Subject: Spraying drone for our hire fleet

Hello,

We hire out farm machinery and want to add a battery-electric crop-spraying drone, for growers whose fields are too wet, steep or small for a tractor. Hirers land badly, clip branches, and hose the machine down afterwards. We would take 2,000 a year.

It should carry 16 L of spray, weigh no more than 18.5 kg empty with batteries and 36 kg at take-off, and stay up for 12 minutes on a charge, starting full. Spraying needs 4 L/min over a swath of 4 m, from 1.5 m above the crop. A landing at 1 m/s with a full tank must do no damage.

One person must be able to pack it for the road without tools or loose parts. Packed, it has to pass a 1.2 m opening whichever way it is turned, and stand no higher than 650 mm, because our vans have two decks.

It must fly on the packs we already own: 6S, 22.2 V, 22 Ah, 25C, 79 x 275 x 56 mm, 2.65 kg each, with 8 mm anti-spark plugs. Our strainers, flow meters and level switches all have G1/4 threads. It is filled from a bowser nozzle 60 mm across.

Propellers and motors will take most of the knocks. Our depots should be able to replace a damaged motor, with whatever carries it, in 15 minutes with hand tools, and spare propeller parts must be cheap. We aim to pay 5,000 euros for each aircraft without packs.

I understand that you have machining, welding, sheet-metal and printing shops of your own, and regular suppliers for castings, rubber, composites, forgings, plastics of all kinds, electronics and extrusions.

Regards,
Fleet purchasing

## Design

**1. What has to be lifted, and what bends**

At 36 kg the aircraft weighs 353 N. Two cases size the structure: one rotor at full thrust, taken as 140 N, and a landing on the skids with a full tank.

**2. Six rotors, driven directly**

I expect a 762 mm propeller to lift 60 N at 2,560 rpm on 2.2 N m, and 135 N at 3,840 rpm on 4.8 N m. Four would give 540 / 353 = 1.5 times the weight, too little to stop a descent in gusts. Six give 810 / 353 = 2.3 times. Eight would add two arms, motors and controllers to the price.

The rotors stand 814 mm from the centre and from each other, which leaves 52 mm between tips. An outrunner of 100 rpm/V reaches 4,440 rpm unloaded at 44.4 V, so no gearing is needed. It is rated at 2.5 N m, with 5 N m peak.

**3. Two packs, in series**

Two packs hold 2 x 22.2 V x 22 Ah = 977 Wh. In parallel, each arm would draw about 110 A at full throttle, beyond its 60 A plug. In series it draws 55 A. The price is that losing either pack stops everything. So a spring strip, screwed between each socket and its leg clamp, snaps behind the plug, and a thumb lifts it off. The flight controller reads both packs together at the power module and the left one alone at a tap by the current sensor. It lands once either has stood under 21 V, 3.5 V a cell, for 10 s.

Full throttle takes about 330 A. The battery plugs carry 180 A steadily and 350 A for 10 s, so the flight controller eases the throttle after 10 s above 180 A. A fuse that blew in a rotor's feed could bring the aircraft down. But a shorted feed has lost its rotor anyway and can start a fire, so each has a 125 A fuse on the distribution board. Tests must still prove that it carries the 80 A that its speed controller can pass, melts only on a short, and breaks a short across both packs.

**4. Arms that fold sideways**

Detachable arms are loose parts. Folding them down needs the arm axis at least 553 mm up, the distance from hinge to lamp end. With the satellite receiver 90 mm above the axis, that makes 643 mm with the lamps on the ground: legs 72 mm taller, and only 7 mm left under the limit. So each arm swings 117° about a vertical pin 25 mm beside its axis, and its blades fold back along it. Folded, everything lies within a circle of about 1.08 m.

The arms overlap their neighbours' places, so they must be folded in turn, a little at a time.

**5. A lock that keeps flight loads off the pin**

At the hinge faces the rotor makes 140 N x 464 mm = 65 N m. A second pin 40 mm from the first would do, but its clearance would grow about twelvefold on the way to the rotor. Instead a ribbed sleeve, run on by five turns of the hand, pulls a flange on the outer arm against the fork. Across the 40 mm or so between its edges this is about 1.6 kN. An O-ring drags on the tube to stop the sleeve from shaking loose; a vibration test must prove it. Two disc springs press the fork on the tongue's eye with 1 kN, so that friction holds a folded arm with about 2 x 1 kN x 0.2 x 6 mm = 2.4 N m. That does while the aircraft stands still and level, but on its side the 1 kg or so of pod and motor pulls with 4.8 N m. A captive catch is needed before release and isn't in the model yet.

**6. Carbon outside the hinge, aluminium inside**

The outer tube is 35 x 32 mm carbon, 483 mm long. At 118 g against 206 g in aluminium, six save 0.5 kg. The inner stub is 6061-T6, because it is clamped and cross-bolted. At the hub's outer cradle it sees 140 N x 686 mm = 96 N m, or 76 MPa on 1,268 mm³.

Two moulded hub shells stop 0.4 mm apart, so their screws squeeze the stubs. Each arm has its own power and signal plugs and can be drawn out alone.

**7. The tank hangs on the legs**

Hung from the hub, 16 kg of liquid would load the hub's moulded floor at every landing. Clamped to the four legs, the tank passes its load straight to the skids. Legs and skids are 7075-T6 tube, which springs further than 6061 before it bends for good.

The tank is rotationally moulded HDPE with a 3 mm wall. At 2,000 a year one simple mould makes the hollow shape, with its trough and leg grooves, in one piece. Blind brass inserts are moulded in, so no screw pierces the wetted wall.

The packs lie in the trough and slide out forwards. The filler has to be reached from above, so it sits behind the hub, and the tank runs back to meet it. The payload's centre is therefore 80 mm behind the rotors' centre: 157 N x 80 mm = 12.6 N m, trimmed by about 4.5 N on each of four rotors.

**8. Nozzles that fold with the arms**

A boom on the skids would need its own folding joints. Four drop rods under the side and rear motors need none. The side nozzles are 1,628 mm apart. With 110° fans at 1.5 m they cover 5.9 m in still air.

Four size 03 nozzles pass about 4.7 L/min at 3 bar, and a bought 5 L/min diaphragm pump feeds them. It hangs on rubber mounts under the tank. The strainer sits on a screw-off cap at the sump, which also drains the tank.

**9. Water, leads and hoses**

The motors are open and drain through slots in their bases. Controllers are potted in closed housings. Each arm's leads run inside it, through a rubber bung at each end, with 55 mm of slack for the 45 mm that folding draws out. Hoses run outside, under the arms.

**Making**

- Injection moulded PA6-GF30: hub shells, forks, sleeves, skid tees, rod flanges, blades. All need draft; threads are cut afterwards.
- Die-cast A380: tongues, controller housings, motor bases, leg sockets. Only the working seats, holes and slits are machined.
- Extruded 6061-T6, sliced: pod clamps, leg clamps, mast clamp.
- Sheet: laser cut at 2,000 a year, stamped at 12,000.
- Forged and turned: motor bells. Turned from bar: shafts, mast, sump cap.
- Sawn tube: stubs, legs, skids, rods.
- Milled from bar: propeller yokes. Vacuum formed: dome. Moulded rubber: lead bungs, phase seals, skid pads.
- Bought: motor stators and magnet rings, controllers, avionics, fuses, plug clips, pump, nozzles, carbon tube, fittings.

**Assembly and service**

1. Build each motor, close its controller housing, and build each arm aside.
2. Fit the hub tray with inserts, leg sockets and distribution board. Lay in the stubs' O-rings, add the frame with its cradle screws slack, push in the arms with their stubs greased, bolt and tighten.
3. Fit avionics, dome and mast, then the skid frames.
4. Lift in the tank with pump and battery cage, and screw it to the leg clamps.
5. Add rods, nozzles and hoses, then packs, and the propellers last, with both battery plugs pulled.

To change an arm, pull both battery plugs, take off the dome and electronics plate, unplug the arm, remove one bolt, slacken two screws and pull. Sealant round the stub would take hours to cure, so an O-ring in the hub's collar seals it dry, and the new stub is only greased. A spray arm's hose comes off too, and the satellite mast, which stands on one side arm, moves to the new arm.

**Check against the brief**

The lighter pieces that the weight calls for and the catch for the folded arms aren't in the model below yet, and hold up its release.

- 16 L: missed for now, as the weight allows about 15 L. The tank should hold about 16.5 L; to be measured.
- 18.5 kg empty: missed. I estimate 20.9 kg: 20.1 kg of pieces and 0.8 kg of leads and hoses. 2.4 kg must come out, which is about all that pod clamps, controller housings and hub shells weigh together, so every piece that we make has to be worked out anew for thrust and landing. If only 0.9 kg can be found, would you take 20.0 kg empty, which still lifts 16 L at 36 kg?
- 36 kg at take-off: missed at about 36.9 kg. Until mass comes out, the fill is limited to about 15 L.
- 12 minutes: to be tested. The shafts take 6 x 2.2 N m x 268 rad/s = 3.5 kW. The 85 A allowed for hovering, about 3.8 kW, leaves little for losses, but even 4.2 kW uses 0.84 of 0.98 kWh.
- 4 L/min: to be tested. The nozzles need about 2.2 bar for it, and the pump's 5 L/min may fall with pressure.
- 4 m swath: to be tested in the rotors' wash; the fans cover 5.9 m in still air.
- Landing at 1 m/s: not shown. Whether the legs spring back from 0.5 x 36 kg x (1 m/s)² = 18 J, on one skid too, has to be worked out, then tested.
- Packing without tools or loose parts: met, as sleeves, arms and blades move by hand and stay on, though the folding order must be learnt.
- 1.2 m opening: met upright, 1.08 m; missed on its side until the catch is added. 650 mm height: met, 590 mm over the propeller screws.
- Existing packs: met, with 81 x 275 x 63 mm of room between posts, foam pads and roof, and 550 A against 330 A. G1/4 fittings: met in thread, at sump cap and tank port; are your strainers under 24 mm wide, to pass the sump port? 60 mm filling nozzle: met, 70 mm bore.
- Hosing down: to be tested.
- Clipped branches: not shown. The blades can swing back 105°, but the blow on pivots and arm has to be tested.
- Motor change in 15 minutes: to be tested, as the dome and plate cost time too. I allow 5 minutes to strip dome, plate and arm, 6 to refit them and 1 for a spray hose, 12 in all; the mast adds about 2 on its arm.
- 5,000 euros and cheap spares: not costed; all parts must be priced before release. Moulded blades, castings, direct drive and bought motor parts serve them.
- Other weak spots: peak motor torque has only 4 % in hand, and a full tank pulls the tail down, which takes the rear rotors to about 2.4 of their rated 2.5 N m. Thrust and torque must be measured, and the blades' pitch or the motor changed if they fall short.

design.py (build123d, millimetres) builds the pieces and their assembly, and ends with product, the parts list, where each made piece names the folder of its shop programs. Its other words: bodies: what moves as one, the first standing still; joins: how the copies of a body hold; joints: a tree, each at 0 in the pose drawn; stops: copies that meet at the end of a range; cables: drawn only; order: each copy with the way it comes from, and how far; show: about six seconds of the product at work; carries: the load of its use; yearly: how many are made in a year; spec: the ratings, loads, sizes and flows of such a product; drives: what moves each axis; tools: tool points with their payload; balances: it walks, flies, swims or balances. Part 1 of 4:

FILE: design.py
"""Six-rotor crop sprayer with a 16 L tank: folding arms, direct-drive rotors, four nozzles."""

import functools
import math

from build123d import *


# Layout
ARMS = 6
ARM_Z = 481  # the arms' axes above the floor
ROTOR_R = 814
TUBE_D, TUBE_BORE = 35, 32
SPRAY_ARMS = (0, 1, 2, 3)  # both side arms and both rear arms carry a nozzle
PROP_ANGLES = (25, 20, 5, 40, 55, 10)
DRAFT = 1

# Hub, about the arms' plane
HUB_FACE, HUB_SIDE, HUB_CORNER = 150, 143, 18  # to the arm faces, to the long sides, corner radius
HUB_WALL = 2.4
HUB_GAP = 0.2  # each shell stops short of the arms' plane, so that the screws squeeze the stubs
HUB_LIP, HUB_LIP_PLAY = (1.05, 3), 0.25  # the tray's lip, which stands in a rebate of the frame: thickness and height
TRAY_STEPS = ((-HUB_GAP, 0), (-18, 0.4), (-44, 12))  # height, inset
FRAME_STEPS = ((HUB_GAP, 0), (20, 0.4), (30, 1.1))
TRAY_Z, DECK_Z = TRAY_STEPS[-1][0], FRAME_STEPS[-1][0]
COLLAR_D, COLLAR_SWELL, COLLAR_END = 40, (152, 43), 159  # it swells outside the dome, from there and to that diameter
STUB_SEAL_X = 155  # an O-ring in each collar, as in the lock sleeves, seals the stub dry
RIB, RIB_DRAFT = 2.3, 0.5
CHANNEL_HALF, SADDLE_RS = 20, (72, 128)  # ribs beside and under each stub
STUB_STOP = (14, -12)  # a rib that each stub is pushed home against: width and top
BAY_RIB_R, BAY_RIB_H = 84, 22
HUB_BOLT_R, HUB_BOLT_SEAT, HUB_BOLT_L = 88, 21, 50  # through the stub's inner end, where it is hardly bent
CRADLE_Y, CRADLE_SEAT, CRADLE_SCREW_L = 27, 4.5, 16  # a screw on each side of the stub, where it is bent most
CRADLE_SCREWS = ((SADDLE_RS[1], CRADLE_Y), (SADDLE_RS[1], -CRADLE_Y))
WELL_D, WELL_TOWER_D, HUB_INSERT, INSERT_TOWER_D = 12.4, 17.4, (6, 10), 12.8
INSERT_HOLE = (5.86, 6.1, 13)  # at its floor, at its mouth, and deep; the inserts are set hot, and their knurl stands 0.2 proud of their body
GROMMET_R, GROMMET_ANGLES = 66, (330, 210, 30)
GROMMET_HOLE, GROMMET_OD, GROMMET_T = 20, 23.5, 2
BATTERY_LEAD_HOLES = ((0, 3.5, 6), (0, -3.5, 6))  # x, y, diameter
SMALL_LEAD_HOLES = ((0, -3.5, 5), (3.5, 1.5, 2.5), (-3.5, 1.5, 2.5), (0, 4, 2.5))
DECK_WINDOW = 60
BAY_WINDOW = ((90, 16), (126, 27))  # radius, half width
BOARD_BOSS_R, BOARD_Z, BOARD_T, BOARD_FLAT, BOARD_HOLE = 22, -33.5, 2, 50, 3.2
BOARD_HOLES = ((0, BOARD_BOSS_R), (0, -BOARD_BOSS_R), (BOARD_BOSS_R, 0), (-BOARD_BOSS_R, 0))
SOCKET_R, SOCKET_PITCH, SOCKET_H = 41, 7.2, 24  # XT60 sockets on the board
FUSE_R, FUSE_SIZE = 33, (6, 11, 4)  # a fuse inside each socket
INLET_PADS, POWER_HOLE = ((-9, 0), (9, 0)), 4.5  # minus and plus
HEADER_R, SIGNAL_INLET = 43, (30, 150)  # signal headers in the bays; radius and angle of the flight controller's
AUX_PLUGS = ((2, 33), (0, -33))  # the pump's three-pole outlet and the power module's XT30
SENSOR_Y, SENSOR_SIZE, SENSOR_WINDOW = -26, (16, 26, 28), (10, 16)  # current sensor; its window's diameter and depth under the plate
PLATE_SIZE, PLATE_HOLES, PLATE_T = (152, 94), (138, 80), 1.5
STATUS_Z, STATUS_SOCKET = 10, 9
STATUS_FACE, STATUS_T = (19, 14, 20), 2  # top width, bottom width, height

# Dome
DOME_RIM, DOME_SHOULDER, DOME_TOP = 20.5, 33.5, 75
DOME_WALL, DOME_DRAFT, DOME_PLAY = 1.7, 4, 0.2
DOME_CROWN_R = 120
DOME_SCREW_ARMS, DOME_SCREW_Z = (1, 2, 4, 5), 26  # over the front and rear arms
DOME_HOLE, DOME_PILOT = 2.5, (1.7, 12.5)
DOME_WASHER, DOME_SQUEEZE = (5, 1.4, 0.5), 0.1  # outside, width, thickness
GASKET_INSETS, GASKET_T = (4.5, 11.5), 2.5

# Arm hinge, about the pin's station on the arm's axis
HINGE_R, PIN_Y, PIN_D, FOLD = 322, 25, 8, 117.1  # folded, each tube lies against the next arm's fork
STUB_FROM, STUB_END = 68, -12
FORK_FROM, FORK_D, FORK_BOLTS, FORK_BOSS = -62, 41, (-48, -24), 21.5
NOSE_D, NOSE_PITCH, NOSE_BORE, NOSE_FROM = 45, 3, 36, 15  # a trapezoidal thread
THREAD_DEPTH, THREAD_FLOOR, THREAD_PLAY, THREAD_RELIEF, THREAD_TURNS = 1.3, 1.25, 0.15, 4.5, 6
THREAD_START = NOSE_FROM - 2.5
BUTT_X, SEAT_ANGLE = 28, 5  # where fork and tongue meet
EAR_TOP, EAR_R, BRIDGE = 16.2, 9.5, (-12.5, -9)
PIN_L, PIN_WASHER_T = 35, 1.6
DISC_D, DISC_BORE, DISC_T, DISC_H = 16, 8.2, 0.9, 1  # DIN 2093 A 16, 1.25 high when free; two in series press the ears on the eye, whose friction keeps a folded arm folded
DISC_Z = EAR_TOP + PIN_WASHER_T + DISC_H  # where the two springs' rims meet
PIN_Z = DISC_Z + DISC_H - PIN_L  # the shoulder ends inside the lower ear, so the lock nut sets the springs: flat, then a fifth of a turn back
EYE_D, EYE_H, LUG_H, LUG_Y, LUG_KNEE, LUG_DRAFT, LUG_ROOT = 16, 20, 19.5, (11, 18), 5, 1.5, 0.8
FLANGE_D, FLANGE_T, TUBE_FROM, TUBE_CHAMFER = 42, 4, 32.4, 0.8  # under the sleeve
SPIGOT_D, SPIGOT_BORE, SPIGOT_END, SPIGOT_ROOT, CORE_DRAFT = 31.7, 26.4, 84, 1.2, 1.3  # the tongue goes on inside the tube
THROAT_D, THROAT_END, THROAT_RUNOUT = 23, 36, 46  # the bore narrows under the spigot's root, where it is bent most
RIVET_X, RIVET_D, RIVET_HEAD, RIVET_SUNK = 50, 3.2, 6, 0.3  # on the tube's neutral plane, flush under the sleeve
GLUE_GAP = 0.1
SLEEVE_FROM, SLEEVE_END, SLEEVE_D, SLEEVE_TAIL_D = 14, 74, 50, 43.5
SLEEVE_RELIEF_END = BUTT_X + FLANGE_T - 0.1
SLEEVE_RIBS, SLEEVE_RIB_END, SLEEVE_TURNS = 24, 56, 5
SLEEVE_NECK_D, SLEEVE_WAIST = 35.4, (33, 39, 44.4)  # between the ribs the body steps down: from, to, diameter
SLEEVE_RING, SLEEVE_RING_X, SLEEVE_GROOVE = (34.5, 2), 63, (38.3, 2.5)  # an O-ring that drags on the tube, so that the sleeve can't shake loose
BUNG_FLANGE, BUNG_DEPTH, BUNG_WALL, BUNG_SQUEEZE = (34.6, 1.5), 13, 2, 0.2
LOOM_D, LOOM_OFFSET, LOOM_ANGLE = 9, 9, 35  # an arm's leads in their braided sleeve, which passes the bolts on one side

# Motor pod, about the motor's axis on the arm's axis
TUBE_END = 23
CLAMP_FROM, CLAMP_END, CLAMP_HALF, CLAMP_GAP = -39, 41, 23.5, 0.5
CLAMP_SCREWS, CLAMP_SEAT, CLAMP_SCREW_L = (18, 20.5), 6, 35
LEVEL_SCREWS, LEVEL_THREAD = ((0, CLAMP_SCREWS[1]), (0, -CLAMP_SCREWS[1])), 6.5  # they close the barrel before the drive goes on
KEY_SCREW_XS, KEY_SCREW_Z = (-7, 7), 3.5  # set screws through the saddle, whose dogs stand in holes of the tube and hold the motor upright
KEY_SCREW_L, KEY_DOG, KEY_HOLE = 8, (2, 1.75), 2.1  # the dog's diameter and length
KEY_SCREW_Y = math.sqrt((TUBE_D / 2) ** 2 - (KEY_SCREW_Z - 1.5) ** 2) + KEY_SCREW_L - KEY_DOG[1]  # its shoulder bears on the tube
SADDLE_TOP, SADDLE_FLANGE, SADDLE_SHOULDER, SADDLE_SLOT = 19.5, 2, 15.5, 4
WIRE_WINDOW, WINDOW_CORNER = (23, 36, 20), 3.5  # from, to, width
CAP_BLOCK, CAP_BLOCK_HALF, CAP_BOTTOM, CAP_POCKET = 30, 15, -23, 6
FLOOR_T = 1.5
BOX_FROM, BOX_END, BOX_HALF, BOX_CORNER = -78, 39, 26, 8
BOX_Z, BOX_TOP, BOX_WALL, BOX_ROOF = SADDLE_TOP + FLOOR_T, 45, 1.5, 2.5
HOOD_END, HOOD_HALF, HOOD_TOP = -47, 22, 54
BOX_NOTCH = (8, 1.5, 3)  # in the rim beside each clamp screw: length, depth, height
FLOOR_SCREWS, HOUSING_THREAD = (-43, 20.5), 9
ESC_FROM, ESC_END, ESC_HALF, ESC_T = -72, 14, 14, 6
PHASE_X, PHASE_PITCH, PHASE_D, PHASE_SLOT = -33, 4.5, 3, (4.5, 15)
PHASE_SEAL = (5, 1.2, 0.2)  # height, flange, squeeze
PHASE_PLUG, PHASE_BLADE = (11, 22, 7.5), (5, 1, 6)  # it mates as the floor closes the housing
LENS_D, LENS_L, LENS_BARREL, LENS_WALL = 38, 20, 9, 1.8
LENS_SPIGOT = 16  # it reaches the tube's bung, and so shuts the barrel's slits
LENS_TAB = (20, 28, 12)  # width, depth below the axis, length
LAMP_BOARD_D, LAMP_BOARD_T = 30, 1.6

# Motor, about its foot
MOTOR_D, MOTOR_SCREW_R = 89, 19
BASE_FOOT_R, BASE_LIP_R, BASE_LIP, BASE_FLOOR = 37, 43.5, 8, 2
BASE_GATE = (7, 2)  # a flat on the lip, where the gate is trimmed
VENTS, VENT_R = 20, 39
DRAIN, DRAIN_ANGLE = (11, 4, 5), 22  # under the drum, between the spokes and clear of the phase slot: length, width, height
POST_D, POST_H, LAND_R, SPOKE_H = 30, 30, 10.5, 10
BEARING_BORE, BEARING_D, BEARING_W, BEARING_LAND = 12, 24, 6, 15.8  # 6901
BEARING_ZS, BEARING_SEAT = (3.5, POST_H - BEARING_W), 23.99  # a light press
STATOR_BORE, STATOR_D, STATOR_Z, STATOR_H, SLOTS, POLES = 56, 81, 9.5, 15, 36, 42
DRUM_R = STATOR_BORE / 2 - 0.02  # the stator is bonded on
RING_Z, RING_H, RING_BORE, MAGNET_T = 9, 18, 86, 2
BELL_RIM, BELL_TOP, BELL_TOP_R, BELL_WALL = 36.5, 42, 31, 1.8
BELL_HUB_D, BELL_HUB_Z, BELL_NOSE_R = 34, 32, 7.7
BELL_VENTS, BELL_VENT_R, BELL_VENT_D = 8, 24, 7
SHAFT_HEAD_D, SHAFT_HEAD_H, SHAFT_TIP = 16, 2, 0.7
SHAFT_JOURNAL, SHAFT_SEAT, SHAFT_RELIEF = 11.98, 12.04, (11.6, 1.3)  # a slip fit in the bearings, a press in the bell; diameter and width
PRELOAD_D, PRELOAD_BORE, PRELOAD_T = 15.6, 12.2, 0.25  # a wave washer on the upper inner ring, 1.25 free
CLIP_GROOVE, CLIP_T = 11.5, 1  # DIN 471 12 x 1

# Propeller, about the bell's top
PIVOT_R, PIVOT_D, ROOT_R, ROOT_T, ROOT_L = 30, 10, 12, 8, 22
ROOT_RIB, ROOT_CORED = 2.5, 2.2
ROOT_GATE = (3.5, 3)  # a flat on the root, where the gate is trimmed
YOKE_R, YOKE_T, WASHER_T, PROP_PLATE_T = 17, 5, 0.5, 3
WAVE_D, WAVE_BORE, WAVE_T, WAVE_H = 16, 10.2, 0.2, 0.8  # a wave spring washer at its working height, 1.23 free
BELL_NOSE_Z = POST_H + WAVE_H
YOKE_H = YOKE_T + ROOT_T + 2 * WASHER_T + WAVE_H
PROP_SCREW_R, PIVOT_HOLE = 12, 5.2
BLADE_SWING = 180 - math.degrees(math.asin((YOKE_R + ROOT_R) / PIVOT_R))
BLADE_RISE = 9  # the blade lies a little above its neck, so that its own pull bends the neck against the lift
BLADE_ROWS = (  # from the pivot: leading edge, trailing edge, thickness, pitch angle, height of the leading edge
    (12, 10, -11.5, 6, 0, 0),
    (32, 11.5, -16.5, 5.6, 6, 1),
    (60, 19, -33, 4.8, 16, 6),
    (95, 22, -44, 4.4, 17, BLADE_RISE),
    (140, 22, -40, 4.2, 14.5, BLADE_RISE),
    (190, 20, -34, 3.8, 11.5, BLADE_RISE),
    (240, 17, -28, 3.3, 10, BLADE_RISE),
    (290, 13, -23, 2.8, 8.5, BLADE_RISE),
    (325, 8, -19, 2.3, 7.5, BLADE_RISE),
    (351, 0, -16, 1.8, 7, BLADE_RISE),
)
CAMBER = 0.055  # of the chord; with these pitches a rotor lifts 60 N at 2560 rpm on 2.2 N m and 135 N at 3840 on 4.8
SECTION_STEPS = [0, 0.06, 0.15, 0.34, 0.57, 0.8, 1]
BLADE_LAND = 0.9  # edges left blunt for the mould

# Landing gear; legs are drawn along z from the skid's axis, x outward
LEG_D, LEG_WALL, SPLAY, LEG_Y = 18, 1, 20.5, 60
SKID_X, SKID_L = 250, 540
SKID_WALL = 1.5
PAD_D, PAD_L, PAD_END, PAD_ROUND = 29, 68, 5, 3
SKID_Z = PAD_D / 2
LEG_TOP = (ARM_Z + TRAY_Z - SKID_Z) / math.cos(math.radians(SPLAY))  # where a leg's axis meets the hub
LEG_TOP_X = SKID_X - LEG_TOP * math.sin(math.radians(SPLAY))
LEG_FROM, LEG_SHORT = 12, 7
TEE_D, TEE_L, TEE_H, TEE_COLLAR = 23, 44, 36, (25, 6)
LEG_SOCKET_D, LEG_SOCKET_L, LEG_FLANGE_T = 23, 42, 6
LEG_FLANGE_HOLES = ((-21, 0), (3, 18), (3, -18))
PINCH_X, PINCH_HALF, PINCH_END, SLIT, SLIT_FROM = 13.5, 5.5, 18, 2, 7
LEG_PINCH_ZS, PINCH_SPOT = (-35, -22), 5
LEG_CLAMP_L, LEG_CLAMP_PITCH = 30, 16
FOOT_X, FOOT_T, FOOT_HALF, FOOT_SCREW_Y = -17, 3, 23, 17.5
TANK_CLAMP_S, PLUG_CLAMP_S = 256, 393

# Tank, in the product's frame
TANK_ROWS = (  # height, front, rear, half width, half width of the nose and of the tail
    (160, -144, 285, 92, 66, 52),
    (212, -186, 345, 164, 93, 112),
    (228, -186, 345, 164, 93, 112),
    (312, -162, 325, 132, 74, 90),
)
NOSE_RAKE, TAIL_RAKE = 1.15, 4.4
TANK_WALL, TANK_ROUND = 3, 7
TANK_BOTTOM, TANK_TOP = TANK_ROWS[0][0], TANK_ROWS[-1][0]
SUMP_ROWS = ((TANK_BOTTOM + 1, -20, 170, 72), (137, 22, 120, 28))  # height, front, rear, half width
SUMP_Z = SUMP_ROWS[1][0]
TROUGH_Z, TROUGH_HALF, TROUGH_END = 283, 97, 146
INSERT_D, INSERT_L, INSERT_ROUND, INSERT_THREAD = 8, 13, 3, 11  # blind, moulded in
INSERT_GROOVE, BOSS_ROOT = (6.5, 6, 8), 1.2  # diameter, from and to; the round at the foot of its boss
INSERT_PROUD, CAGE_LIFT = 1, 3  # how far the inserts stand out under clamps and pump, and under the cage, where the straps pass
NOSE_INSERT_X, NOSE_INSERT_ZS = 33.5, (272, 237, 200, 174)
FILLER_Y, FILLER_BORE, FILLER_D, FILLER_PITCH, FILLER_H, FILLER_FLANGE = 235, 70, 80, 3, 20, 92  # M80 x 3
CAP_D, CAP_SKIRT, CAP_WALL, CAP_GRIPS = 87, 16, 2.5, 12
FILLER_HOLE, NECK_PILOT, NECK_FLANGE_T, NECK_RELIEF, CAP_RELIEF = 75, 5, 2.5, 5, (1.5, 6)
CAP_SEAL_D, CAP_SEAL_W, CAP_SEAL_T, NECK_BEAD = 76.6, 6, 2.5, (36.5, 1)  # the bead's radius, and its width and height
VENT_HOLE, VENT_D, AIR_HOLES, AIR_HOLE_R, AIR_HOLE_D = 4, 20, 4, 6, 3  # an umbrella valve under the cap's top lets air in
OUTLET_Y, LEVEL_Y = 50, 95
LEVEL_PROBE = 40  # the level switch's prism stands as high as the strainer's top, and falls dry before the pump draws air
PORT_D, PORT_H, PORT_EDGE, PORT_SPIGOT = 36, 13, 3, 22
PORT_RING, PORT_RECESS = (13, 2), (18.4, 1.5)  # an O-ring squeezed by a quarter
G14, G14_PITCH = 13.16, 1.337  # G1/4
G34, G34_PITCH = 26.44, 1.814  # G3/4
SUMP_PORT_D, SUMP_PORT_H, SUMP_SPIGOT = 44, 8, 32
SUMP_RING, SUMP_RECESS, SUMP_LEAD = (28, 2), (32.4, 1.5), (27.2, 2.7)  # an O-ring squeezed by a quarter, and the lead-in of the thread
SUMP_CAP_D, SUMP_CAP_H, SUMP_CAP_STUD, SUMP_CAP_RELIEF = 38, 7, 12.5, (23.5, 3)  # it screws off with the strainer, and drains the tank
STRAINER_D, STRAINER_H = 22, 26
METER_H = 22

# Battery cage
CAGE_T, CAGE_POST_L, CAGE_HALF = 2, 65, 94
POST_THREAD, POST_STUD = 9, 8
TRAY_LIP, TRAY_BEND = 7, 2  # a lip at each end stops the packs, which are lifted over it
CAGE_Z = TROUGH_Z + CAGE_LIFT
CAGE_POSTS = [(x, y) for x in (-88, 88) for y in (-100, 0, 100)] + [(0, -100), (0, 100)]
PACK_SIZE, PACK_X, PACK_Y = (79, 275, 56), 44, -2.5
PACK_PAD, PACK_PAD_X, LIP_PAD = (10, 230, 2), 30, (170, 2, 5)  # foam strips under each pack and on the lips
TRAY_INSIDE = PACK_SIZE[1] + 2 * LIP_PAD[1]
SOCKET_AXIS, PLUG_SIZE, PLUG_NOSE, PLUG_GRIP, PLUG_PITCH = 11.5, (13, 20, 28), (10, 11, 24), 0.04, 14  # 8 mm contacts
PLUG_CLIP_T, PLUG_CLIP_WIDTHS, PLUG_CLIP_HOOK = 0.4, (16, 6), 3.5  # a spring strip, narrow where it passes between the plug's leads
SOCKET_X = FOOT_X - PLUG_CLIP_T
PACK_LIFT = TRAY_LIP - PACK_PAD[2] + 0.5
STRAP_Y, STRAP_W, STRAP_T, STRAP_TAIL = (-55, 55), 20, 2, 30

# Pump
PUMP_MOUNTS = [(x, y) for x in (-19, 19) for y in (-98, -50)]
BUFFER_D, BUFFER_H, BUFFER_STUD, PUMP_PLATE_T = 15, 15, 10, 3
PUMP_PLATE_Z = TANK_BOTTOM - INSERT_PROUD - BUFFER_H - PUMP_PLATE_T
PUMP_EARS = [(x, y) for x in (-30, 30) for y in (-86, -66)]
PUMP_Z, PUMP_CAN_D, PUMP_CAN, PUMP_HEAD = 122, 37, (-104, -36), (-138, -104, 28)

# Nozzle rods, about the pod's underside
ROD_D, ROD_WALL, ROD_L = 14, 1, 160
ROD_FLANGE_D, ROD_FLANGE_T, ROD_SOCKET_D, ROD_SOCKET_L, ROD_SCREW_R = 31, 3, 18.5, 38, 12
ROD_SLOT, ROD_SLOT_Z = (18, 7), -58
NOZZLE_Z = -(ROD_FLANGE_T + ROD_L)

# Hoses
TEE_REACH, SIDE_TEE_R, SIDE_TEE_Z = 22, 150, -29
ARM_TIE_R, LEG_TIE_SS = 640, (222, 318)
UNION_AT, HOSE_SLOPE = (-59, 0, -51), 28

# Mast
MAST_R, MAST_D, MAST_FOOT, MAST_L, MAST_CLAMP_L = 182, 12, 30, 46, 30
MAST_PINCH, MAST_STUD, MAST_RELIEF = 23.2, 11, 2.5
MAST_TIE_Z = 10
PUCK_D, PUCK_H = 50, 14

UP = (Align.CENTER, Align.CENTER, Align.MIN)
DOWN = (Align.CENTER, Align.CENTER, Align.MAX)
PITCH = {3: 0.5, 4: 0.7, 5: 0.8, 8: 1.25}
CLEAR = {3: 3.4, 4: 4.5, 5: 5.5}


def tan(degrees):
    return math.tan(math.radians(degrees))


def polar(radius, degrees):
    return radius * math.cos(math.radians(degrees)), radius * math.sin(math.radians(degrees))


def corners(x, y):
    return [(x, y), (-x, y), (-x, -y), (x, -y)]


def square(radius):
    return [polar(radius, 45 + 90 * k) for k in range(4)]


def turned(points, axis=Axis.Z):
    """A solid of revolution: (radius, height) points about Z, or (x, radius) points about X."""
    with BuildPart() as solid:
        with BuildSketch(Plane.XZ):
            Polygon(*points, align=None)
        revolve(axis=axis)
    return solid.part


def crown(radius, rise, top, wall=0.0):
    """The ball that rises so far over a circle of that radius, up to top; with a wall, the ball inside it."""
    ball = (radius**2 + rise**2) / (2 * rise)
    return Pos(0, 0, top - ball) * Sphere(ball - wall, arc_size1=math.degrees(math.asin((ball - rise - wall) / (ball - wall))), align=None, mode=Mode.PRIVATE)


def blind_thread(d, depth):
    """A blind tapped hole from z = 0 down, drilled three pitches deeper than its thread."""
    core, deep = (d - PITCH[d]) / 2, depth + 3 * PITCH[d]
    return turned([(0, 0), (d / 2, 0), (d / 2, -depth), (core, -depth), (core, -deep), (0, -deep - core / tan(59))])


def drafted(face, height, taper):
    """A face in XY drawn out to both sides, with draft from that parting."""
    with BuildPart() as solid:
        extrude(face, amount=height, taper=taper)
        mirror(about=Plane.XY)
    return solid.part


# ---------------------------------------------------------------- hub


def hub_outline(inset, z=0, corner=HUB_CORNER):
    with BuildSketch(Plane.XY.offset(z)) as outline:
        RegularPolygon(HUB_SIDE - inset, ARMS, major_radius=False)
        RegularPolygon(HUB_FACE - inset, ARMS, major_radius=False, rotation=30, mode=Mode.INTERSECT)
        fillet(outline.vertices(), corner)
    return outline.sketch


def hub_body(steps, wall=0.0):
    """The outside of a hub shell, or with a wall the room in it."""
    (z0, in0), (z1, in1), (z2, in2) = steps
    floor = z2 - math.copysign(wall, z2)
    rows = ((z0, in0), (z1, in1), (floor, in1 + (in2 - in1) * (floor - z1) / (z2 - z1)))
    with BuildPart() as body:
        for (start, wide), (end, narrow) in zip(rows, rows[1:]):
            taper = math.degrees(math.atan((narrow - wide) / abs(end - start)))
            face = hub_outline(wide + wall, start, HUB_CORNER - wide - wall).face()
            extrude(face if end > start else -face, amount=abs(end - start), taper=taper)
    return body.part


def hub_collar():
    """The ring round a stub where it leaves the hub."""
    swell, wide = COLLAR_SWELL
    return turned([(HUB_FACE - 4, 0), (HUB_FACE - 4, COLLAR_D / 2), (swell, COLLAR_D / 2), (swell + 0.5, wide / 2), (COLLAR_END - 1.5, wide / 2), (COLLAR_END, TUBE_D / 2), (COLLAR_END, 0)], Axis.X)


def hub_channel(floor, tower):
    """Ribs and screw towers that cradle one stub, from a shell's floor to its rim."""
    way, high = Plane((0, 0, floor), x_dir=(1, 0, 0), z_dir=(0, 0, -floor)), abs(floor) - HUB_GAP
    with BuildPart() as channel:
        with BuildSketch(way):
            with Locations((SADDLE_RS[0] - RIB / 2, CHANNEL_HALF), (SADDLE_RS[0] - RIB / 2, -CHANNEL_HALF)):
                Rectangle(HUB_FACE - SADDLE_RS[0], RIB, align=(Align.MIN, Align.CENTER))
        extrude(amount=high, taper=RIB_DRAFT)
        with BuildSketch(way):
            with Locations(*[(r, 0) for r in SADDLE_RS]):
                Rectangle(RIB, 2 * CHANNEL_HALF)
        extrude(amount=high, taper=RIB_DRAFT)
        with BuildSketch(way):
            with Locations((SADDLE_RS[1], 0)):
                SlotCenterToCenter(2 * CRADLE_Y, tower, rotation=90)
                Rectangle(2 * tower, 2 * CHANNEL_HALF, mode=Mode.SUBTRACT)
            with Locations((HUB_BOLT_R, 0)):
                Circle(tower / 2)
        extrude(amount=high, taper=RIB_DRAFT)
    return channel.part


def rim_band(outer, inner, z, high):
    """A band round the hub between two insets, tapering as it rises."""
    with BuildPart() as band:
        extrude(hub_outline(outer, z, HUB_CORNER - outer), amount=high, taper=DRAFT)
        extrude(hub_outline(inner, z, HUB_CORNER - inner), amount=high, taper=-DRAFT, mode=Mode.SUBTRACT)
    return band.part


def stub_room():
    with BuildPart() as room:
        with BuildSketch(Plane.YZ.offset(STUB_FROM)):
            Circle(TUBE_D / 2)
        extrude(amount=COLLAR_END - STUB_FROM)
        floor, half = SLEEVE_GROOVE[0] / 2, SLEEVE_GROOVE[1] / 2
        add(turned([(STUB_SEAL_X - half - 0.3, 0), (STUB_SEAL_X - half, floor), (STUB_SEAL_X + half, floor), (STUB_SEAL_X + half + 0.3, 0)], Axis.X))
    return room.part


def leg_screw_places():
    return [(sx * (LEG_TOP_X + x), sy * LEG_Y + y) for sx, sy in corners(1, 1) for x, y in LEG_FLANGE_HOLES]


def hub_insert_spots():
    """The tops of one arm's three inserts in the tray."""
    return [(HUB_BOLT_R, 0, -TUBE_D / 2 - 0.1), *[(x, y, -HUB_GAP) for x, y in CRADLE_SCREWS]]


def tower_cores():
    """The tray's towers are cored from below, up to a floor under each insert."""
    d, long = HUB_INSERT
    cores = [Pos(x, y) * turned([(0, TRAY_Z), (d / 2 + 0.9, TRAY_Z), (d / 2 + 0.6, z - long - 6), (0, z - long - 6)]) for x, y, z in hub_insert_spots()]
    return [Rot(0, 0, 60 * k) * core for k in range(ARMS) for core in cores]


def hub_screw_seats():
    return [(HUB_BOLT_R, 0, HUB_BOLT_SEAT), *[(x, y, CRADLE_SEAT) for x, y in CRADLE_SCREWS]]


def hub_bolt_wells():
    wells = [Pos(x, y) * turned([(0, z), (WELL_D / 2, z), (WELL_D / 2 + (DECK_Z - z) * tan(RIB_DRAFT), DECK_Z), (0, DECK_Z)]) for x, y, z in hub_screw_seats()]
    return [Rot(0, 0, 60 * k) * well for k in range(ARMS) for well in wells]


def make_hub_tray():
    floor, (narrow, wide, deep) = TRAY_Z + HUB_WALL, INSERT_HOLE
    with BuildPart() as tray:
        add(hub_body(TRAY_STEPS))
        with PolarLocations(0, ARMS):
            add(hub_collar())
        split(bisect_by=Plane.XY.offset(-HUB_GAP), keep=Keep.BOTTOM)
        add(hub_body(TRAY_STEPS, HUB_WALL), mode=Mode.SUBTRACT)
    with BuildPart() as bay:  # a low rib across each bay, and one out to the wall
        with BuildSketch(Plane.XY.offset(floor)):
            with Locations((BAY_RIB_R, 0)):
                Rectangle(RIB, 2 * (BAY_RIB_R * tan(30) - CHANNEL_HALF / math.cos(math.radians(30))))
        extrude(amount=BAY_RIB_H, taper=RIB_DRAFT)
        with BuildSketch(Plane.XY.offset(floor)):
            with Locations((BAY_RIB_R, 0)):
                Rectangle(HUB_SIDE - BAY_RIB_R, RIB, align=(Align.MIN, Align.CENTER))
        extrude(amount=BAY_RIB_H, taper=RIB_DRAFT)
    with BuildPart() as stop:
        with BuildSketch(Plane.XY.offset(floor)):
            with Locations((STUB_FROM - BUNG_FLANGE[1] + 0.25, 0)):
                Rectangle(RIB, STUB_STOP[0], align=(Align.MAX, Align.CENTER))
        extrude(amount=STUB_STOP[1] - floor, taper=RIB_DRAFT)
    with BuildPart() as lip:
        add(rim_band(HUB_WALL - HUB_LIP[0], HUB_WALL, -HUB_GAP, HUB_LIP[1]))
        with PolarLocations(HUB_FACE, ARMS):
            Box(20, TUBE_D + 0.4, 10, mode=Mode.SUBTRACT)
    with BuildPart() as ribs:
        with PolarLocations(0, ARMS):
            add([hub_channel(floor, INSERT_TOWER_D), stop.part])
        with PolarLocations(0, ARMS, start_angle=30):
            add(bay.part)
        add(hub_body(TRAY_STEPS, HUB_WALL / 2), mode=Mode.INTERSECT)
    with BuildPart() as whole:
        add([tray.part, ribs.part, lip.part])
        add(tower_cores(), mode=Mode.SUBTRACT)
        with PolarLocations(0, ARMS):
            add(stub_room(), mode=Mode.SUBTRACT)
            with Locations(*[(x, y, z - deep) for x, y, z in hub_insert_spots()]):
                Cone(narrow / 2, wide - narrow / 2, 2 * deep, align=UP, mode=Mode.SUBTRACT)
        with Locations(*[(x, y, floor) for x, y in leg_screw_places()]):  # pads for the leg sockets' screws
            Cone(5.5, 5, 1.6, align=UP)
            Cylinder(CLEAR[4] / 2, 10, mode=Mode.SUBTRACT)
        with Locations(*[(x, y, floor) for x, y in BOARD_HOLES]):
            Cone(3.3, 3.1, BOARD_Z - floor, align=UP)
            Cone(1.15, 1.2, BOARD_Z - floor, align=UP, mode=Mode.SUBTRACT)
        with Locations(*[(*polar(GROMMET_R, a), TRAY_Z + GROMMET_T) for a in GROMMET_ANGLES]):
            Cylinder(GROMMET_HOLE / 2, 2 * GROMMET_T, mode=Mode.SUBTRACT)
            Cylinder(GROMMET_OD / 2 + 1, 2, align=UP, mode=Mode.SUBTRACT)
    return whole.part


def dome_screw_place(k, out=0.0):
    """On the dome's skirt over arm k, z pointing out of it."""
    face = HUB_FACE - FRAME_STEPS[1][1] + DOME_PLAY + DOME_WALL - (DOME_SCREW_Z - DOME_RIM) * tan(DOME_DRAFT)
    return Rot(0, 0, 60 * k) * Pos(face, 0, DOME_SCREW_Z) * Rot(0, 90 - DOME_DRAFT, 0) * Pos(0, 0, out)


def status_place():
    return Pos(0, -HUB_SIDE + FRAME_STEPS[1][1] / 2, STATUS_Z) * Rot(90 - math.degrees(math.atan2(FRAME_STEPS[1][1], FRAME_STEPS[1][0])), 0, 0)


def hub_frame_moulding():
    deck = DECK_Z - HUB_WALL
    with BuildPart() as shell:
        add(hub_body(FRAME_STEPS))
        with PolarLocations(0, ARMS):
            add(hub_collar())
        split(bisect_by=Plane.XY.offset(HUB_GAP), keep=Keep.TOP)
        add(hub_body(FRAME_STEPS, HUB_WALL), mode=Mode.SUBTRACT)
    with BuildPart() as web:  # takes a dome screw
        with BuildSketch(Plane.XY.offset(deck)):
            with Locations((HUB_FACE - 6, 0)):
                Rectangle(10, 4.6)
        extrude(amount=deck - 19, dir=(0, 0, -1), taper=RIB_DRAFT)
    with BuildPart() as ribs:
        with PolarLocations(0, ARMS):
            add(hub_channel(deck, WELL_TOWER_D))
        with Locations(*[Rot(0, 0, 60 * k) for k in DOME_SCREW_ARMS]):
            add(web.part)
        add(hub_body(FRAME_STEPS, HUB_WALL / 2), mode=Mode.INTERSECT)
    with BuildPart() as frame:
        add([shell.part, ribs.part])
        add(hub_bolt_wells(), mode=Mode.SUBTRACT)
        add(rim_band(HUB_WALL - HUB_LIP[0] - HUB_LIP_PLAY, HUB_WALL + HUB_LIP_PLAY, HUB_GAP, HUB_LIP[1] + HUB_GAP), mode=Mode.SUBTRACT)
        with PolarLocations(0, ARMS):
            add(stub_room(), mode=Mode.SUBTRACT)
            with Locations(*hub_screw_seats()):
                Cylinder(CLEAR[5] / 2, 10, align=DOWN, mode=Mode.SUBTRACT)
        with BuildSketch(Plane.XY.offset(DECK_Z)) as windows:
            RegularPolygon(DECK_WINDOW, ARMS, major_radius=False, rotation=30)
            with PolarLocations(0, ARMS, start_angle=30):
                Polygon(*[(r, -half) for r, half in BAY_WINDOW], *BAY_WINDOW[::-1], align=None)
            fillet(windows.vertices(), 4)
        extrude(amount=-HUB_WALL, mode=Mode.SUBTRACT)
        with Locations((0, 0, DECK_Z)):
            with GridLocations(*PLATE_HOLES, 2, 2):
                Cone(3.1, 3.3, 9, align=DOWN)
                Cone(1.15, 1.2, 9, align=DOWN, mode=Mode.SUBTRACT)
    return frame.part


def make_hub_frame():
    d, deep = DOME_PILOT
    with BuildPart() as frame:
        add(hub_frame_moulding())
        with Locations(*[dome_screw_place(k) for k in DOME_SCREW_ARMS]):
            Cylinder(d / 2, deep, align=DOWN, mode=Mode.SUBTRACT)
        with Locations(status_place()):
            Cylinder(STATUS_SOCKET / 2 + 0.05, 8, mode=Mode.SUBTRACT)
    return frame.part


def dome_body(wall=0.0):
    """The dome's outside, or with a wall the room under it."""
    rim = FRAME_STEPS[1][1] - DOME_PLAY - DOME_WALL + wall
    with BuildPart() as body:
        extrude(hub_outline(rim, DOME_RIM, HUB_CORNER + 2 - wall), amount=DOME_SHOULDER - wall - DOME_RIM, taper=DOME_DRAFT)
        fillet(body.faces().sort_by(Axis.Z)[-1].edges(), 4 - wall)
        add(crown(DOME_CROWN_R, DOME_TOP - DOME_SHOULDER, DOME_TOP, wall))
    return body.part


def make_dome():
    with BuildPart() as dome:
        add(dome_body())
        add(dome_body(DOME_WALL), mode=Mode.SUBTRACT)
        with Locations(*[dome_screw_place(k) for k in DOME_SCREW_ARMS]):
            Cylinder(DOME_HOLE / 2, 6, mode=Mode.SUBTRACT)
    return dome.part


def make_dome_gasket():
    with BuildPart() as gasket:
        extrude(hub_outline(GASKET_INSETS[0]), amount=GASKET_T)
        extrude(hub_outline(GASKET_INSETS[1]), amount=GASKET_T, mode=Mode.SUBTRACT)
    return gasket.part


def make_status_window():
    top, bottom, high = STATUS_FACE
    with BuildPart() as window:
        with BuildSketch() as face:
            Polygon((-bottom / 2, -high / 2), (bottom / 2, -high / 2), (top / 2, high / 2), (-top / 2, high / 2), align=None)
            fillet(face.vertices(), 1.5)
        extrude(amount=STATUS_T, taper=10)
        Cone(STATUS_SOCKET / 2 - 0.08, STATUS_SOCKET / 2, 8, align=DOWN)
        Cone(2.6, 2.52, 8, align=DOWN, mode=Mode.SUBTRACT)  # for a 5 mm LED
    return window.part


def make_electronics_plate():
    with BuildPart() as plate:
        with BuildSketch():
            RectangleRounded(*PLATE_SIZE, 7)
            with GridLocations(*PLATE_HOLES, 2, 2):
                Circle(CLEAR[3] / 2, mode=Mode.SUBTRACT)
            with GridLocations(60, 0, 2, 1):
                SlotOverall(64, 6, rotation=90, mode=Mode.SUBTRACT)
        extrude(amount=PLATE_T)
    return plate.part


def make_distribution_board():
    with BuildPart() as board:
        with BuildSketch():
            RegularPolygon(BOARD_FLAT, ARMS, major_radius=False)
            with Locations(*BOARD_HOLES):
                Circle(BOARD_HOLE / 2, mode=Mode.SUBTRACT)
            with PolarLocations(SOCKET_R, ARMS):
                with GridLocations(0, SOCKET_PITCH, 1, 2):
                    Circle(POWER_HOLE / 2, mode=Mode.SUBTRACT)
            with Locations(*INLET_PADS):
                Circle(POWER_HOLE / 2, mode=Mode.SUBTRACT)
        extrude(amount=BOARD_T)
    return board.part


def mast_clamp_section():
    """A collar with the mast's boss toward +y and the pinch ears toward -y."""
    outside, ears = TUBE_D / 2 + 2.2, MAST_PINCH + 4.5
    with BuildSketch() as section:
        Circle(outside)
        Rectangle(MAST_D + 2, MAST_FOOT, align=(Align.CENTER, Align.MIN))
        Rectangle(2 * PINCH_HALF, ears, align=(Align.CENTER, Align.MAX))
        fillet(section.vertices().filter_by(lambda v: abs(v.X) < outside - 1), 1)
        Circle(TUBE_D / 2, mode=Mode.SUBTRACT)
    return section.sketch


def make_mast_clamp():
    with BuildPart() as clamp:
        extrude(mast_clamp_section(), amount=MAST_CLAMP_L / 2, both=True)
        Box(SLIT, TUBE_D, MAST_CLAMP_L, align=(Align.CENTER, Align.MAX, Align.CENTER), mode=Mode.SUBTRACT)
        with Locations(Location((0, MAST_FOOT, 0), (-90, 0, 0))):
            Cylinder(4, MAST_FOOT - 15, align=DOWN, mode=Mode.SUBTRACT)  # M8
        with Locations(Location((0, -MAST_PINCH, 0), (0, 90, 0))):
            add(pinch_hole(), mode=Mode.SUBTRACT)
    return clamp.part


def pinch_hole():
    """Across a clamp's slit: clear for M3 in the ear toward +z, tapped in the other."""
    return turned([(0, 7), (CLEAR[3] / 2, 7), (CLEAR[3] / 2, 0), (1.5, 0), (1.5, -7), (0, -7)])


def mast_profile():
    """From the M8 stud up to the table that carries the receiver."""
    r = MAST_D / 2
    return [(3, -MAST_STUD), (4, 1 - MAST_STUD), (4, -MAST_RELIEF), (3, -MAST_RELIEF), (3, 0), (r, 0), (r, MAST_L - 5), (r + 3, MAST_L - 2), (r + 4, MAST_L - 2), (r + 4, MAST_L)]


def make_mast():
    with BuildPart() as mast:
        with BuildSketch(Plane.XZ):
            Polygon((0, -MAST_STUD), *mast_profile(), (0, MAST_L), align=None)
        revolve(axis=Axis.Z)
    return mast.part


# ---------------------------------------------------------------- folding arm


def make_arm_stub():
    with BuildPart() as stub:
        with BuildSketch(Plane.YZ.offset(STUB_FROM)):
            Circle(TUBE_D / 2)
            Circle(TUBE_BORE / 2, mode=Mode.SUBTRACT)
        extrude(amount=HINGE_R + STUB_END - STUB_FROM)
        chamfer(stub.faces().sort_by(Axis.X)[0].outer_wire().edges(), TUBE_CHAMFER)  # a lead into the hub's O-ring
        with Locations((HUB_BOLT_R, 0, 0)):
            Cylinder(2.6, 2 * TUBE_D, mode=Mode.SUBTRACT)
        with Locations(*[(HINGE_R + x, 0, 0) for x in FORK_BOLTS]):
            Cylinder(2.1, 2 * TUBE_D, rotation=(90, 0, 0), mode=Mode.SUBTRACT)
    return stub.part


def seat_x(radius):
    """The shallow cone on which fork and tongue meet."""
    return BUTT_X - (NOSE_D / 2 - radius) * tan(SEAT_ANGLE)


def fork_bores():
    """What the fork's two side cores form: the stub's socket and the nose's bore."""
    r, nose, taper = TUBE_D / 2 + GLUE_GAP, NOSE_BORE / 2, tan(0.5)
    socket = turned([(FORK_FROM - 1, 0), (FORK_FROM - 1, r + (STUB_END - FORK_FROM + 1) * taper), (STUB_END, r), (STUB_END, TUBE_BORE / 2), (STUB_END + 2.5, TUBE_BORE / 2), (STUB_END + 2.5, 0)], Axis.X)
    bore = turned([(STUB_END + 2.5, 0), (STUB_END + 2.5, nose), (BUTT_X + 1, nose + (BUTT_X - STUB_END) * taper), (BUTT_X + 1, 0)], Axis.X)
    return socket, bore


def fork_moulding():
    r, nose, root = FORK_D / 2, NOSE_D / 2, NOSE_D / 2 - THREAD_DEPTH - 0.1
    side = Plane((0, 0, 0), x_dir=(1, 0, 0), z_dir=(0, 1, 0))
    with BuildPart() as ears:
        with BuildSketch(side):
            with Locations((BRIDGE[0], 0)):
                Rectangle(EAR_R - BRIDGE[0], 2 * (EAR_TOP + (PIN_Y - EAR_R) * tan(RIB_DRAFT)), align=(Align.MIN, Align.CENTER))
        extrude(amount=PIN_Y + EAR_R, taper=RIB_DRAFT)
        with BuildSketch() as corner:  # the ears are round about the pin
            with Locations((0, PIN_Y)):
                Rectangle(2 * EAR_R, 2 * EAR_R, align=Align.MIN)
                Circle(EAR_R - 0.1, mode=Mode.SUBTRACT)
        extrude(amount=NOSE_D / 2, both=True, mode=Mode.SUBTRACT)
    with BuildPart() as fork:
        with BuildSketch(Plane.XZ):
            Polygon(
                (FORK_FROM, 0), (FORK_FROM, TUBE_D / 2), (FORK_FROM + 1.5, r), (STUB_END - 3, r), (STUB_END + 0.8, nose), (NOSE_FROM - THREAD_RELIEF - 1, nose), (NOSE_FROM - THREAD_RELIEF, root), (NOSE_FROM - 0.4, root),
                (NOSE_FROM + 0.6, nose), (BUTT_X - 0.8, nose), (seat_x(nose - 0.8), nose - 0.8), (seat_x(17), 17), (seat_x(17), 0), align=None,
            )
        revolve(axis=Axis.X)
        add(ears.part)
        with Locations(*[Location((x, 0, 0), (turn, 0, 0)) for x in FORK_BOLTS for turn in (90, -90)]):
            Cone(7, 5, FORK_BOSS, align=UP)
        add(fork_bores(), mode=Mode.SUBTRACT)
        with BuildSketch(side.offset(PIN_Y + EAR_R)):  # the slot that the tongue's lug swings in
            with Locations((BRIDGE[1], 0)):
                Rectangle(BUTT_X - BRIDGE[1] + 5, EYE_H + 2 * (EAR_R + EYE_D / 2) * tan(RIB_DRAFT), align=(Align.MIN, Align.CENTER))
        extrude(amount=-PIN_Y, taper=RIB_DRAFT, mode=Mode.SUBTRACT)
        with Locations(*[(x, 0, 0) for x in FORK_BOLTS]):
            Cylinder(2.1, 2 * FORK_BOSS, rotation=(90, 0, 0), mode=Mode.SUBTRACT)
    return fork.part


def thread_groove(floor_r, mouth_r, start):
    """A right-hand 30 degree groove about x, one solid a turn, from its floor to past the crests."""
    half, flare = THREAD_FLOOR / 2, abs(mouth_r - floor_r) * tan(15)
    with BuildPart() as turn:
        with BuildLine() as path:
            Helix(NOSE_PITCH, NOSE_PITCH, floor_r)
        with BuildSketch(Plane.XZ):
            Polygon((floor_r, -half), (floor_r, half), (mouth_r, half + flare), (mouth_r, -half - flare), align=None)
        sweep(path=path.line, is_frenet=True)
    return [Location((start + k * NOSE_PITCH, 0, 0), (0, 90, 0)) * turn.part for k in range(THREAD_TURNS)]


def make_hinge_fork():
    with BuildPart() as fork:
        add(fork_moulding())
        for turn in thread_groove(NOSE_D / 2 - THREAD_DEPTH, NOSE_D / 2 + 0.3, THREAD_START):
            add(turn, mode=Mode.SUBTRACT)
        with Locations((0, PIN_Y)):
            Cylinder(PIN_D / 2, NOSE_D, mode=Mode.SUBTRACT)
    return fork.part


def spigot_inside(x):
    return SPIGOT_BORE / 2 + (x - BUTT_X) * tan(CORE_DRAFT)


def tongue_bore():
    """What the tongue's side core forms: the leads' way, with a flat under the lug's root that runs out into the spigot."""
    start, end = BUTT_X - 2, SPIGOT_END + 1
    throat = [(x, THROAT_D / 2 + (x - BUTT_X) * tan(CORE_DRAFT)) for x in (start, THROAT_END)]
    with BuildPart() as bore:
        add(turned([(start, 0), *throat, (THROAT_RUNOUT, spigot_inside(THROAT_RUNOUT)), (end, spigot_inside(end)), (end, 0)], Axis.X))
        split(bisect_by=Plane((start, LUG_Y[0] - 0.8, 0), z_dir=(-tan(12), 1, 0)), keep=Keep.BOTTOM)
    return bore.part


def shoulder_x(radius):
    """The back of the tongue's flange, which the sleeve pulls on."""
    return BUTT_X + FLANGE_T + (FLANGE_D / 2 - radius) * tan(SEAT_ANGLE)


def tongue_casting():
    flange, r = FLANGE_D / 2, SPIGOT_D / 2
    knee = (LUG_KNEE, LUG_Y[0] + EYE_D / 2)
    with BuildSketch() as lug:  # cranked from the pin in under the sleeve
        SlotArc(Edge.make_line(knee, (0, PIN_Y)), EYE_D)
        with Locations((LUG_KNEE, LUG_Y[0])):
            Rectangle(BUTT_X + FLANGE_T / 2 - LUG_KNEE, LUG_Y[1] - LUG_Y[0], align=Align.MIN)
        fillet(lug.vertices().filter_by_position(Axis.Y, LUG_Y[1] - 0.01, LUG_Y[1] + 0.01).sort_by(Axis.X)[-2], 1.5)
    with BuildSketch() as cores:  # a lead for the pin's hole, and the knee's middle
        with Locations((0, PIN_Y)):
            Circle(PIN_D / 2 - 0.8)
        with Locations((knee[0] + 1.5, knee[1] - 1.5)):
            Circle(2.2)
    with BuildPart() as tongue:
        with BuildSketch(Plane.XZ) as section:
            Polygon((seat_x(9), 0), (seat_x(9), 9), (seat_x(flange), flange), (shoulder_x(flange), flange), (shoulder_x(r), r), (SPIGOT_END - 2, r), (SPIGOT_END, r - 0.3), (SPIGOT_END + 0.5, 9), (SPIGOT_END + 0.5, 0), align=None)
            fillet(section.vertices().sort_by_distance((shoulder_x(r), r, 0))[0], SPIGOT_ROOT)
        revolve(axis=Axis.X)
        add(drafted(lug.sketch, LUG_H / 2, LUG_DRAFT))
        fillet(tongue.edges().filter_by(lambda edge: abs(edge.center().X - BUTT_X) < 1 and abs(edge.center().Y - LUG_Y[1]) < 0.3), LUG_ROOT)
        with Locations((0, PIN_Y)):  # the faces that the ears press on
            Cylinder(EYE_D / 2 - 0.5, EYE_H)
        add([tongue_bore(), drafted(cores.sketch, EYE_H / 2, -3)], mode=Mode.SUBTRACT)
    return tongue.part


def make_hinge_tongue():
    with BuildPart() as tongue:
        add(tongue_casting())
        with Locations((0, PIN_Y)):
            Cylinder(PIN_D / 2, EYE_H, mode=Mode.SUBTRACT)
        with Locations((RIVET_X, 0, 0)):
            Cylinder(RIVET_D / 2 + 0.05, TUBE_D, rotation=(90, 0, 0), mode=Mode.SUBTRACT)
    return tongue.part

def sleeve_moulding():
    r, neck, room = SLEEVE_D / 2, SLEEVE_NECK_D / 2, NOSE_D / 2 - THREAD_DEPTH + 0.1
    mouth = room + (shoulder_x(room) - SLEEVE_FROM) * tan(0.5)
    start, end, waist = SLEEVE_WAIST
    crest = lambda x: r - (x - SLEEVE_FROM) * tan(DRAFT)
    with BuildPart() as rib:
        for x, wide in ((SLEEVE_FROM, 2.8), (SLEEVE_RIB_END, 2)):
            with BuildSketch(Plane.YZ.offset(x)):
                with Locations((crest(x) + 0.9, 0)):
                    SlotOverall(6, wide, align=(Align.MAX, Align.CENTER))
        loft()
    with BuildPart() as sleeve:
        add(turned([(SLEEVE_FROM, 0), (SLEEVE_FROM, r), (start, crest(start)), (end, waist / 2), (SLEEVE_END, SLEEVE_TAIL_D / 2), (SLEEVE_END, 0)], Axis.X))
        with Locations(*[Rot(360 * k / SLEEVE_RIBS, 0, 0) for k in range(SLEEVE_RIBS)]):
            add(rib.part)
        with BuildSketch(Plane.XZ):
            Polygon(
                (SLEEVE_FROM, 0), (SLEEVE_FROM, mouth + THREAD_DEPTH), (SLEEVE_FROM + THREAD_DEPTH, mouth), (shoulder_x(room), room), (shoulder_x(neck), neck),
                (SLEEVE_END, neck + (SLEEVE_END - BUTT_X) * tan(0.5)), (SLEEVE_END, 0), align=None,
            )
        revolve(axis=Axis.X, mode=Mode.SUBTRACT)
    return sleeve.part


def make_lock_sleeve():
    with BuildPart() as sleeve:
        add(sleeve_moulding())
        with Locations(Location((SLEEVE_RELIEF_END, 0, 0), (0, 90, 0))):
            Cylinder(NOSE_D / 2 + THREAD_PLAY + 0.1, THREAD_RELIEF, align=DOWN, mode=Mode.SUBTRACT)
        with Locations(Location((SLEEVE_RING_X, 0, 0), (0, 90, 0))):
            Cylinder(SLEEVE_GROOVE[0] / 2, SLEEVE_GROOVE[1], mode=Mode.SUBTRACT)
        for turn in thread_groove(NOSE_D / 2 + THREAD_PLAY, NOSE_D / 2 - THREAD_DEPTH - 0.2, THREAD_START - NOSE_PITCH / 2):
            add(turn, mode=Mode.SUBTRACT)
    return sleeve.part


def rivet_places():
    """On the outer tube's sides, z pointing out of it."""
    return [Pos(RIVET_X, 0, 0) * Rot(turn, 0, 0) * Pos(0, 0, TUBE_D / 2 - RIVET_SUNK) for turn in (90, -90)]


def make_arm_tube():
    """Drawn in place about the hinge; the rivet holes and the pod's holes are drilled in one jig, which sets the motor square to the pin."""
    pod, hole, head = ROTOR_R - HINGE_R, RIVET_D / 2 + 0.05, RIVET_HEAD / 2
    with BuildPart() as tube:
        with BuildSketch(Plane.YZ.offset(TUBE_FROM)):
            Circle(TUBE_D / 2)
            Circle(TUBE_BORE / 2, mode=Mode.SUBTRACT)
        extrude(amount=pod + TUBE_END - TUBE_FROM)
        chamfer(tube.faces().sort_by(Axis.X)[0].inner_wires()[0].edges(), TUBE_CHAMFER)
        with Locations(*rivet_places()):
            add(turned([(0, 1), (head, 1), (head, 0), (hole, (hole - head) / tan(60)), (hole, -3), (0, -3)]), mode=Mode.SUBTRACT)
        with Locations(*[(pod + x, 0, KEY_SCREW_Z) for x in KEY_SCREW_XS]):
            Cylinder(KEY_HOLE / 2, TUBE_D, rotation=(90, 0, 0), mode=Mode.SUBTRACT)
    return tube.part


def make_lead_bung():
    """A cup that goes into a tube's end along z; its flange covers the sawn edge, and its floor grips the loom."""
    (wide, flange), r = BUNG_FLANGE, TUBE_BORE / 2 + BUNG_SQUEEZE
    inside, floor = r - BUNG_WALL, BUNG_DEPTH - BUNG_WALL
    with BuildPart() as bung:
        with BuildSketch(Plane.XZ):
            Polygon((0, floor), (inside - 0.3, floor), (inside, -flange), (wide / 2, -flange), (wide / 2, 0), (r, 0), (r - 0.1, BUNG_DEPTH - 1), (r - 0.8, BUNG_DEPTH), (0, BUNG_DEPTH), align=None)
        revolve(axis=Axis.Z)
        with Locations((LOOM_OFFSET, 0, 0)):
            Hole(LOOM_D / 2 - BUNG_SQUEEZE)
    return bung.part


# ---------------------------------------------------------------- motor pod


def clamp_section(back):
    """Half of the pod's barrel, y across and z away from the split; back is the outline from the barrel's shoulder to the middle."""
    with BuildSketch() as section:
        with BuildLine():
            Polyline((0, CLAMP_GAP), (CLAMP_HALF, CLAMP_GAP), (CLAMP_HALF, CLAMP_SEAT))
            RadiusArc((CLAMP_HALF, CLAMP_SEAT), back[0], -18)
            Polyline(*back, (0, CLAMP_GAP))
        make_face()
        mirror(about=Plane.YZ)
        Circle(TUBE_D / 2, mode=Mode.SUBTRACT)
    return section.sketch


def saddle_section():
    under = SADDLE_TOP - SADDLE_FLANGE
    return clamp_section([(16, SADDLE_SHOULDER), (16, under), (CLAMP_HALF + 0.5, under), (CLAMP_HALF + 0.5, SADDLE_TOP), (0, SADDLE_TOP)])


def cap_section():
    return clamp_section([(CAP_BLOCK_HALF, SADDLE_SHOULDER), (CAP_BLOCK_HALF, -CAP_BOTTOM), (0, -CAP_BOTTOM)])


def wire_window():
    start, end, wide = WIRE_WINDOW
    with BuildSketch() as window:
        with Locations(((start + end) / 2, 0)):
            RectangleRounded(end - start, wide, WINDOW_CORNER)
    return window.sketch


def screw_slots(wide, places):
    """Slots from the clamp screws out through the barrel's sides."""
    with BuildSketch() as slots:
        with Locations(*[(x, math.copysign(CLAMP_SCREWS[1] + 5, y)) for x, y in places]):
            SlotCenterToCenter(10, wide, rotation=90)
    return slots.sketch


def make_pod_saddle():
    with BuildPart() as saddle:
        extrude(Plane.YZ.offset(CLAMP_FROM) * saddle_section(), amount=CLAMP_END - CLAMP_FROM, dir=(1, 0, 0))
        extrude(screw_slots(SADDLE_SLOT, corners(*CLAMP_SCREWS)), amount=SADDLE_SHOULDER, mode=Mode.SUBTRACT)
        extrude(wire_window(), amount=SADDLE_TOP, mode=Mode.SUBTRACT)
        with Locations(*corners(*CLAMP_SCREWS)):
            Cylinder(CLEAR[3] / 2, SADDLE_TOP, align=UP, mode=Mode.SUBTRACT)
        with Locations(*[Location((x, y, CLAMP_GAP), (180, 0, 0)) for x, y in LEVEL_SCREWS]):
            add(blind_thread(3, LEVEL_THREAD), mode=Mode.SUBTRACT)
        with Locations(*[(x, 0, KEY_SCREW_Z) for x in KEY_SCREW_XS]):
            Cylinder(1.5, 2 * CLAMP_HALF, rotation=(90, 0, 0), mode=Mode.SUBTRACT)  # M3
    return saddle.part


def make_pod_cap():
    """Drawn block upward; it is fitted turned over."""
    with BuildPart() as cap:
        extrude(Plane.YZ.offset(CLAMP_FROM) * cap_section(), amount=CLAMP_END - CLAMP_FROM, dir=(1, 0, 0))
        extrude(Pos(0, 0, CLAMP_SEAT) * screw_slots(CAP_POCKET, [*corners(*CLAMP_SCREWS), *LEVEL_SCREWS]), amount=15, mode=Mode.SUBTRACT)
        with Locations((CAP_BLOCK + 10, 0, SADDLE_TOP), (-CAP_BLOCK - 10, 0, SADDLE_TOP)):
            Box(20, 50, 10, align=UP, mode=Mode.SUBTRACT)
        with Locations(*corners(*CLAMP_SCREWS), *LEVEL_SCREWS):
            Cylinder(CLEAR[3] / 2, CLAMP_SEAT, align=UP, mode=Mode.SUBTRACT)
        with Locations(*square(ROD_SCREW_R)):
            Cylinder(1.5, -CAP_BOTTOM, align=UP, mode=Mode.SUBTRACT)  # M3
    return cap.part


def box_outline(inset=0.0, z=0.0):
    with BuildSketch(Plane.XY.offset(z)) as outline:
        with Locations(((BOX_FROM + BOX_END) / 2, 0)):
            RectangleRounded(BOX_END - BOX_FROM - 2 * inset, 2 * (BOX_HALF - inset), BOX_CORNER - inset)
    return outline.sketch


def box_screws():
    return corners(*CLAMP_SCREWS) + [(FLOOR_SCREWS[0], y) for y in (FLOOR_SCREWS[1], -FLOOR_SCREWS[1])]


def make_controller_floor():
    with BuildPart() as floor:
        extrude(box_outline(), amount=FLOOR_T)
        extrude(wire_window(), amount=FLOOR_T, mode=Mode.SUBTRACT)
        with Locations(*box_screws()):
            Cylinder(CLEAR[3] / 2, FLOOR_T, align=UP, mode=Mode.SUBTRACT)
    return floor.part


def hood(inset, z):
    with BuildPart() as body:
        with BuildSketch(Plane.XY.offset(z)):
            with Locations(((BOX_FROM + 1.5 + HOOD_END) / 2, 0)):
                RectangleRounded(HOOD_END - BOX_FROM - 1.5 - 2 * inset, 2 * (HOOD_HALF - inset), BOX_CORNER - inset)
        extrude(amount=HOOD_TOP - inset - z, taper=8)
        fillet(body.faces().sort_by(Axis.Z)[-1].edges(), 2.6 - inset)
    return body.part


def housing_room():
    """The inside of the controller housing, round its six screw bosses."""
    under = BOX_TOP - BOX_ROOF
    with BuildPart() as room:
        extrude(box_outline(BOX_WALL, BOX_Z), amount=under - BOX_Z, taper=2.2)
        fillet(room.faces().sort_by(Axis.Z)[-1].edges(), 1)
        add(hood(1.8, under - 1.5))
        with BuildSketch(Plane.XY.offset(BOX_Z)):
            with Locations(*[(x, y + math.copysign(4, y)) for x, y in box_screws()]):
                SlotCenterToCenter(8, 6, rotation=90)
            with Locations(*corners(CLAMP_SCREWS[0], BOX_HALF)):  # the wall steps in behind each notch
                RectangleRounded(BOX_NOTCH[0] + 2 * BOX_WALL, 2 * (BOX_NOTCH[1] + BOX_WALL), 1)
        extrude(amount=under - BOX_Z, taper=-2.2, mode=Mode.SUBTRACT)
    return room.part


def housing_notches():
    long, deep, high = BOX_NOTCH
    with BuildPart() as notches:
        with BuildSketch(Plane.XY.offset(BOX_Z)):
            with Locations(*corners(CLAMP_SCREWS[0], BOX_HALF)):
                RectangleRounded(long, 2 * deep, 1)
        extrude(amount=high, taper=5)
    return notches.part


def housing_casting():
    with BuildPart() as housing:
        extrude(box_outline(0, BOX_Z), amount=BOX_TOP - BOX_Z, taper=1.2)
        fillet(housing.faces().sort_by(Axis.Z)[-1].edges(), 1.2)
        add(hood(0, BOX_TOP - 1.5))
        roof = housing.faces().filter_by(Plane.XY).filter_by_position(Axis.Z, BOX_TOP, BOX_TOP).sort_by(SortBy.AREA)[-1]
        fillet(roof.edges().filter_by(lambda edge: abs(edge.center().X - HOOD_END) < 1), 1)
        add([housing_room(), housing_notches()], mode=Mode.SUBTRACT)
        with BuildSketch(Plane.XY.offset(BOX_TOP - BOX_ROOF)):
            with Locations((PHASE_X, 0)):
                SlotOverall(PHASE_SLOT[1], PHASE_SLOT[0], rotation=90)
            with Locations(*square(MOTOR_SCREW_R)):
                Circle(CLEAR[4] / 2)
        extrude(amount=BOX_ROOF, taper=-5, mode=Mode.SUBTRACT)
    return housing.part


def make_controller_housing():
    with BuildPart() as housing:
        add(housing_casting())
        with Locations(*[Location((x, y, BOX_Z), (180, 0, 0)) for x, y in box_screws()]):
            add(blind_thread(3, HOUSING_THREAD), mode=Mode.SUBTRACT)
    return housing.part
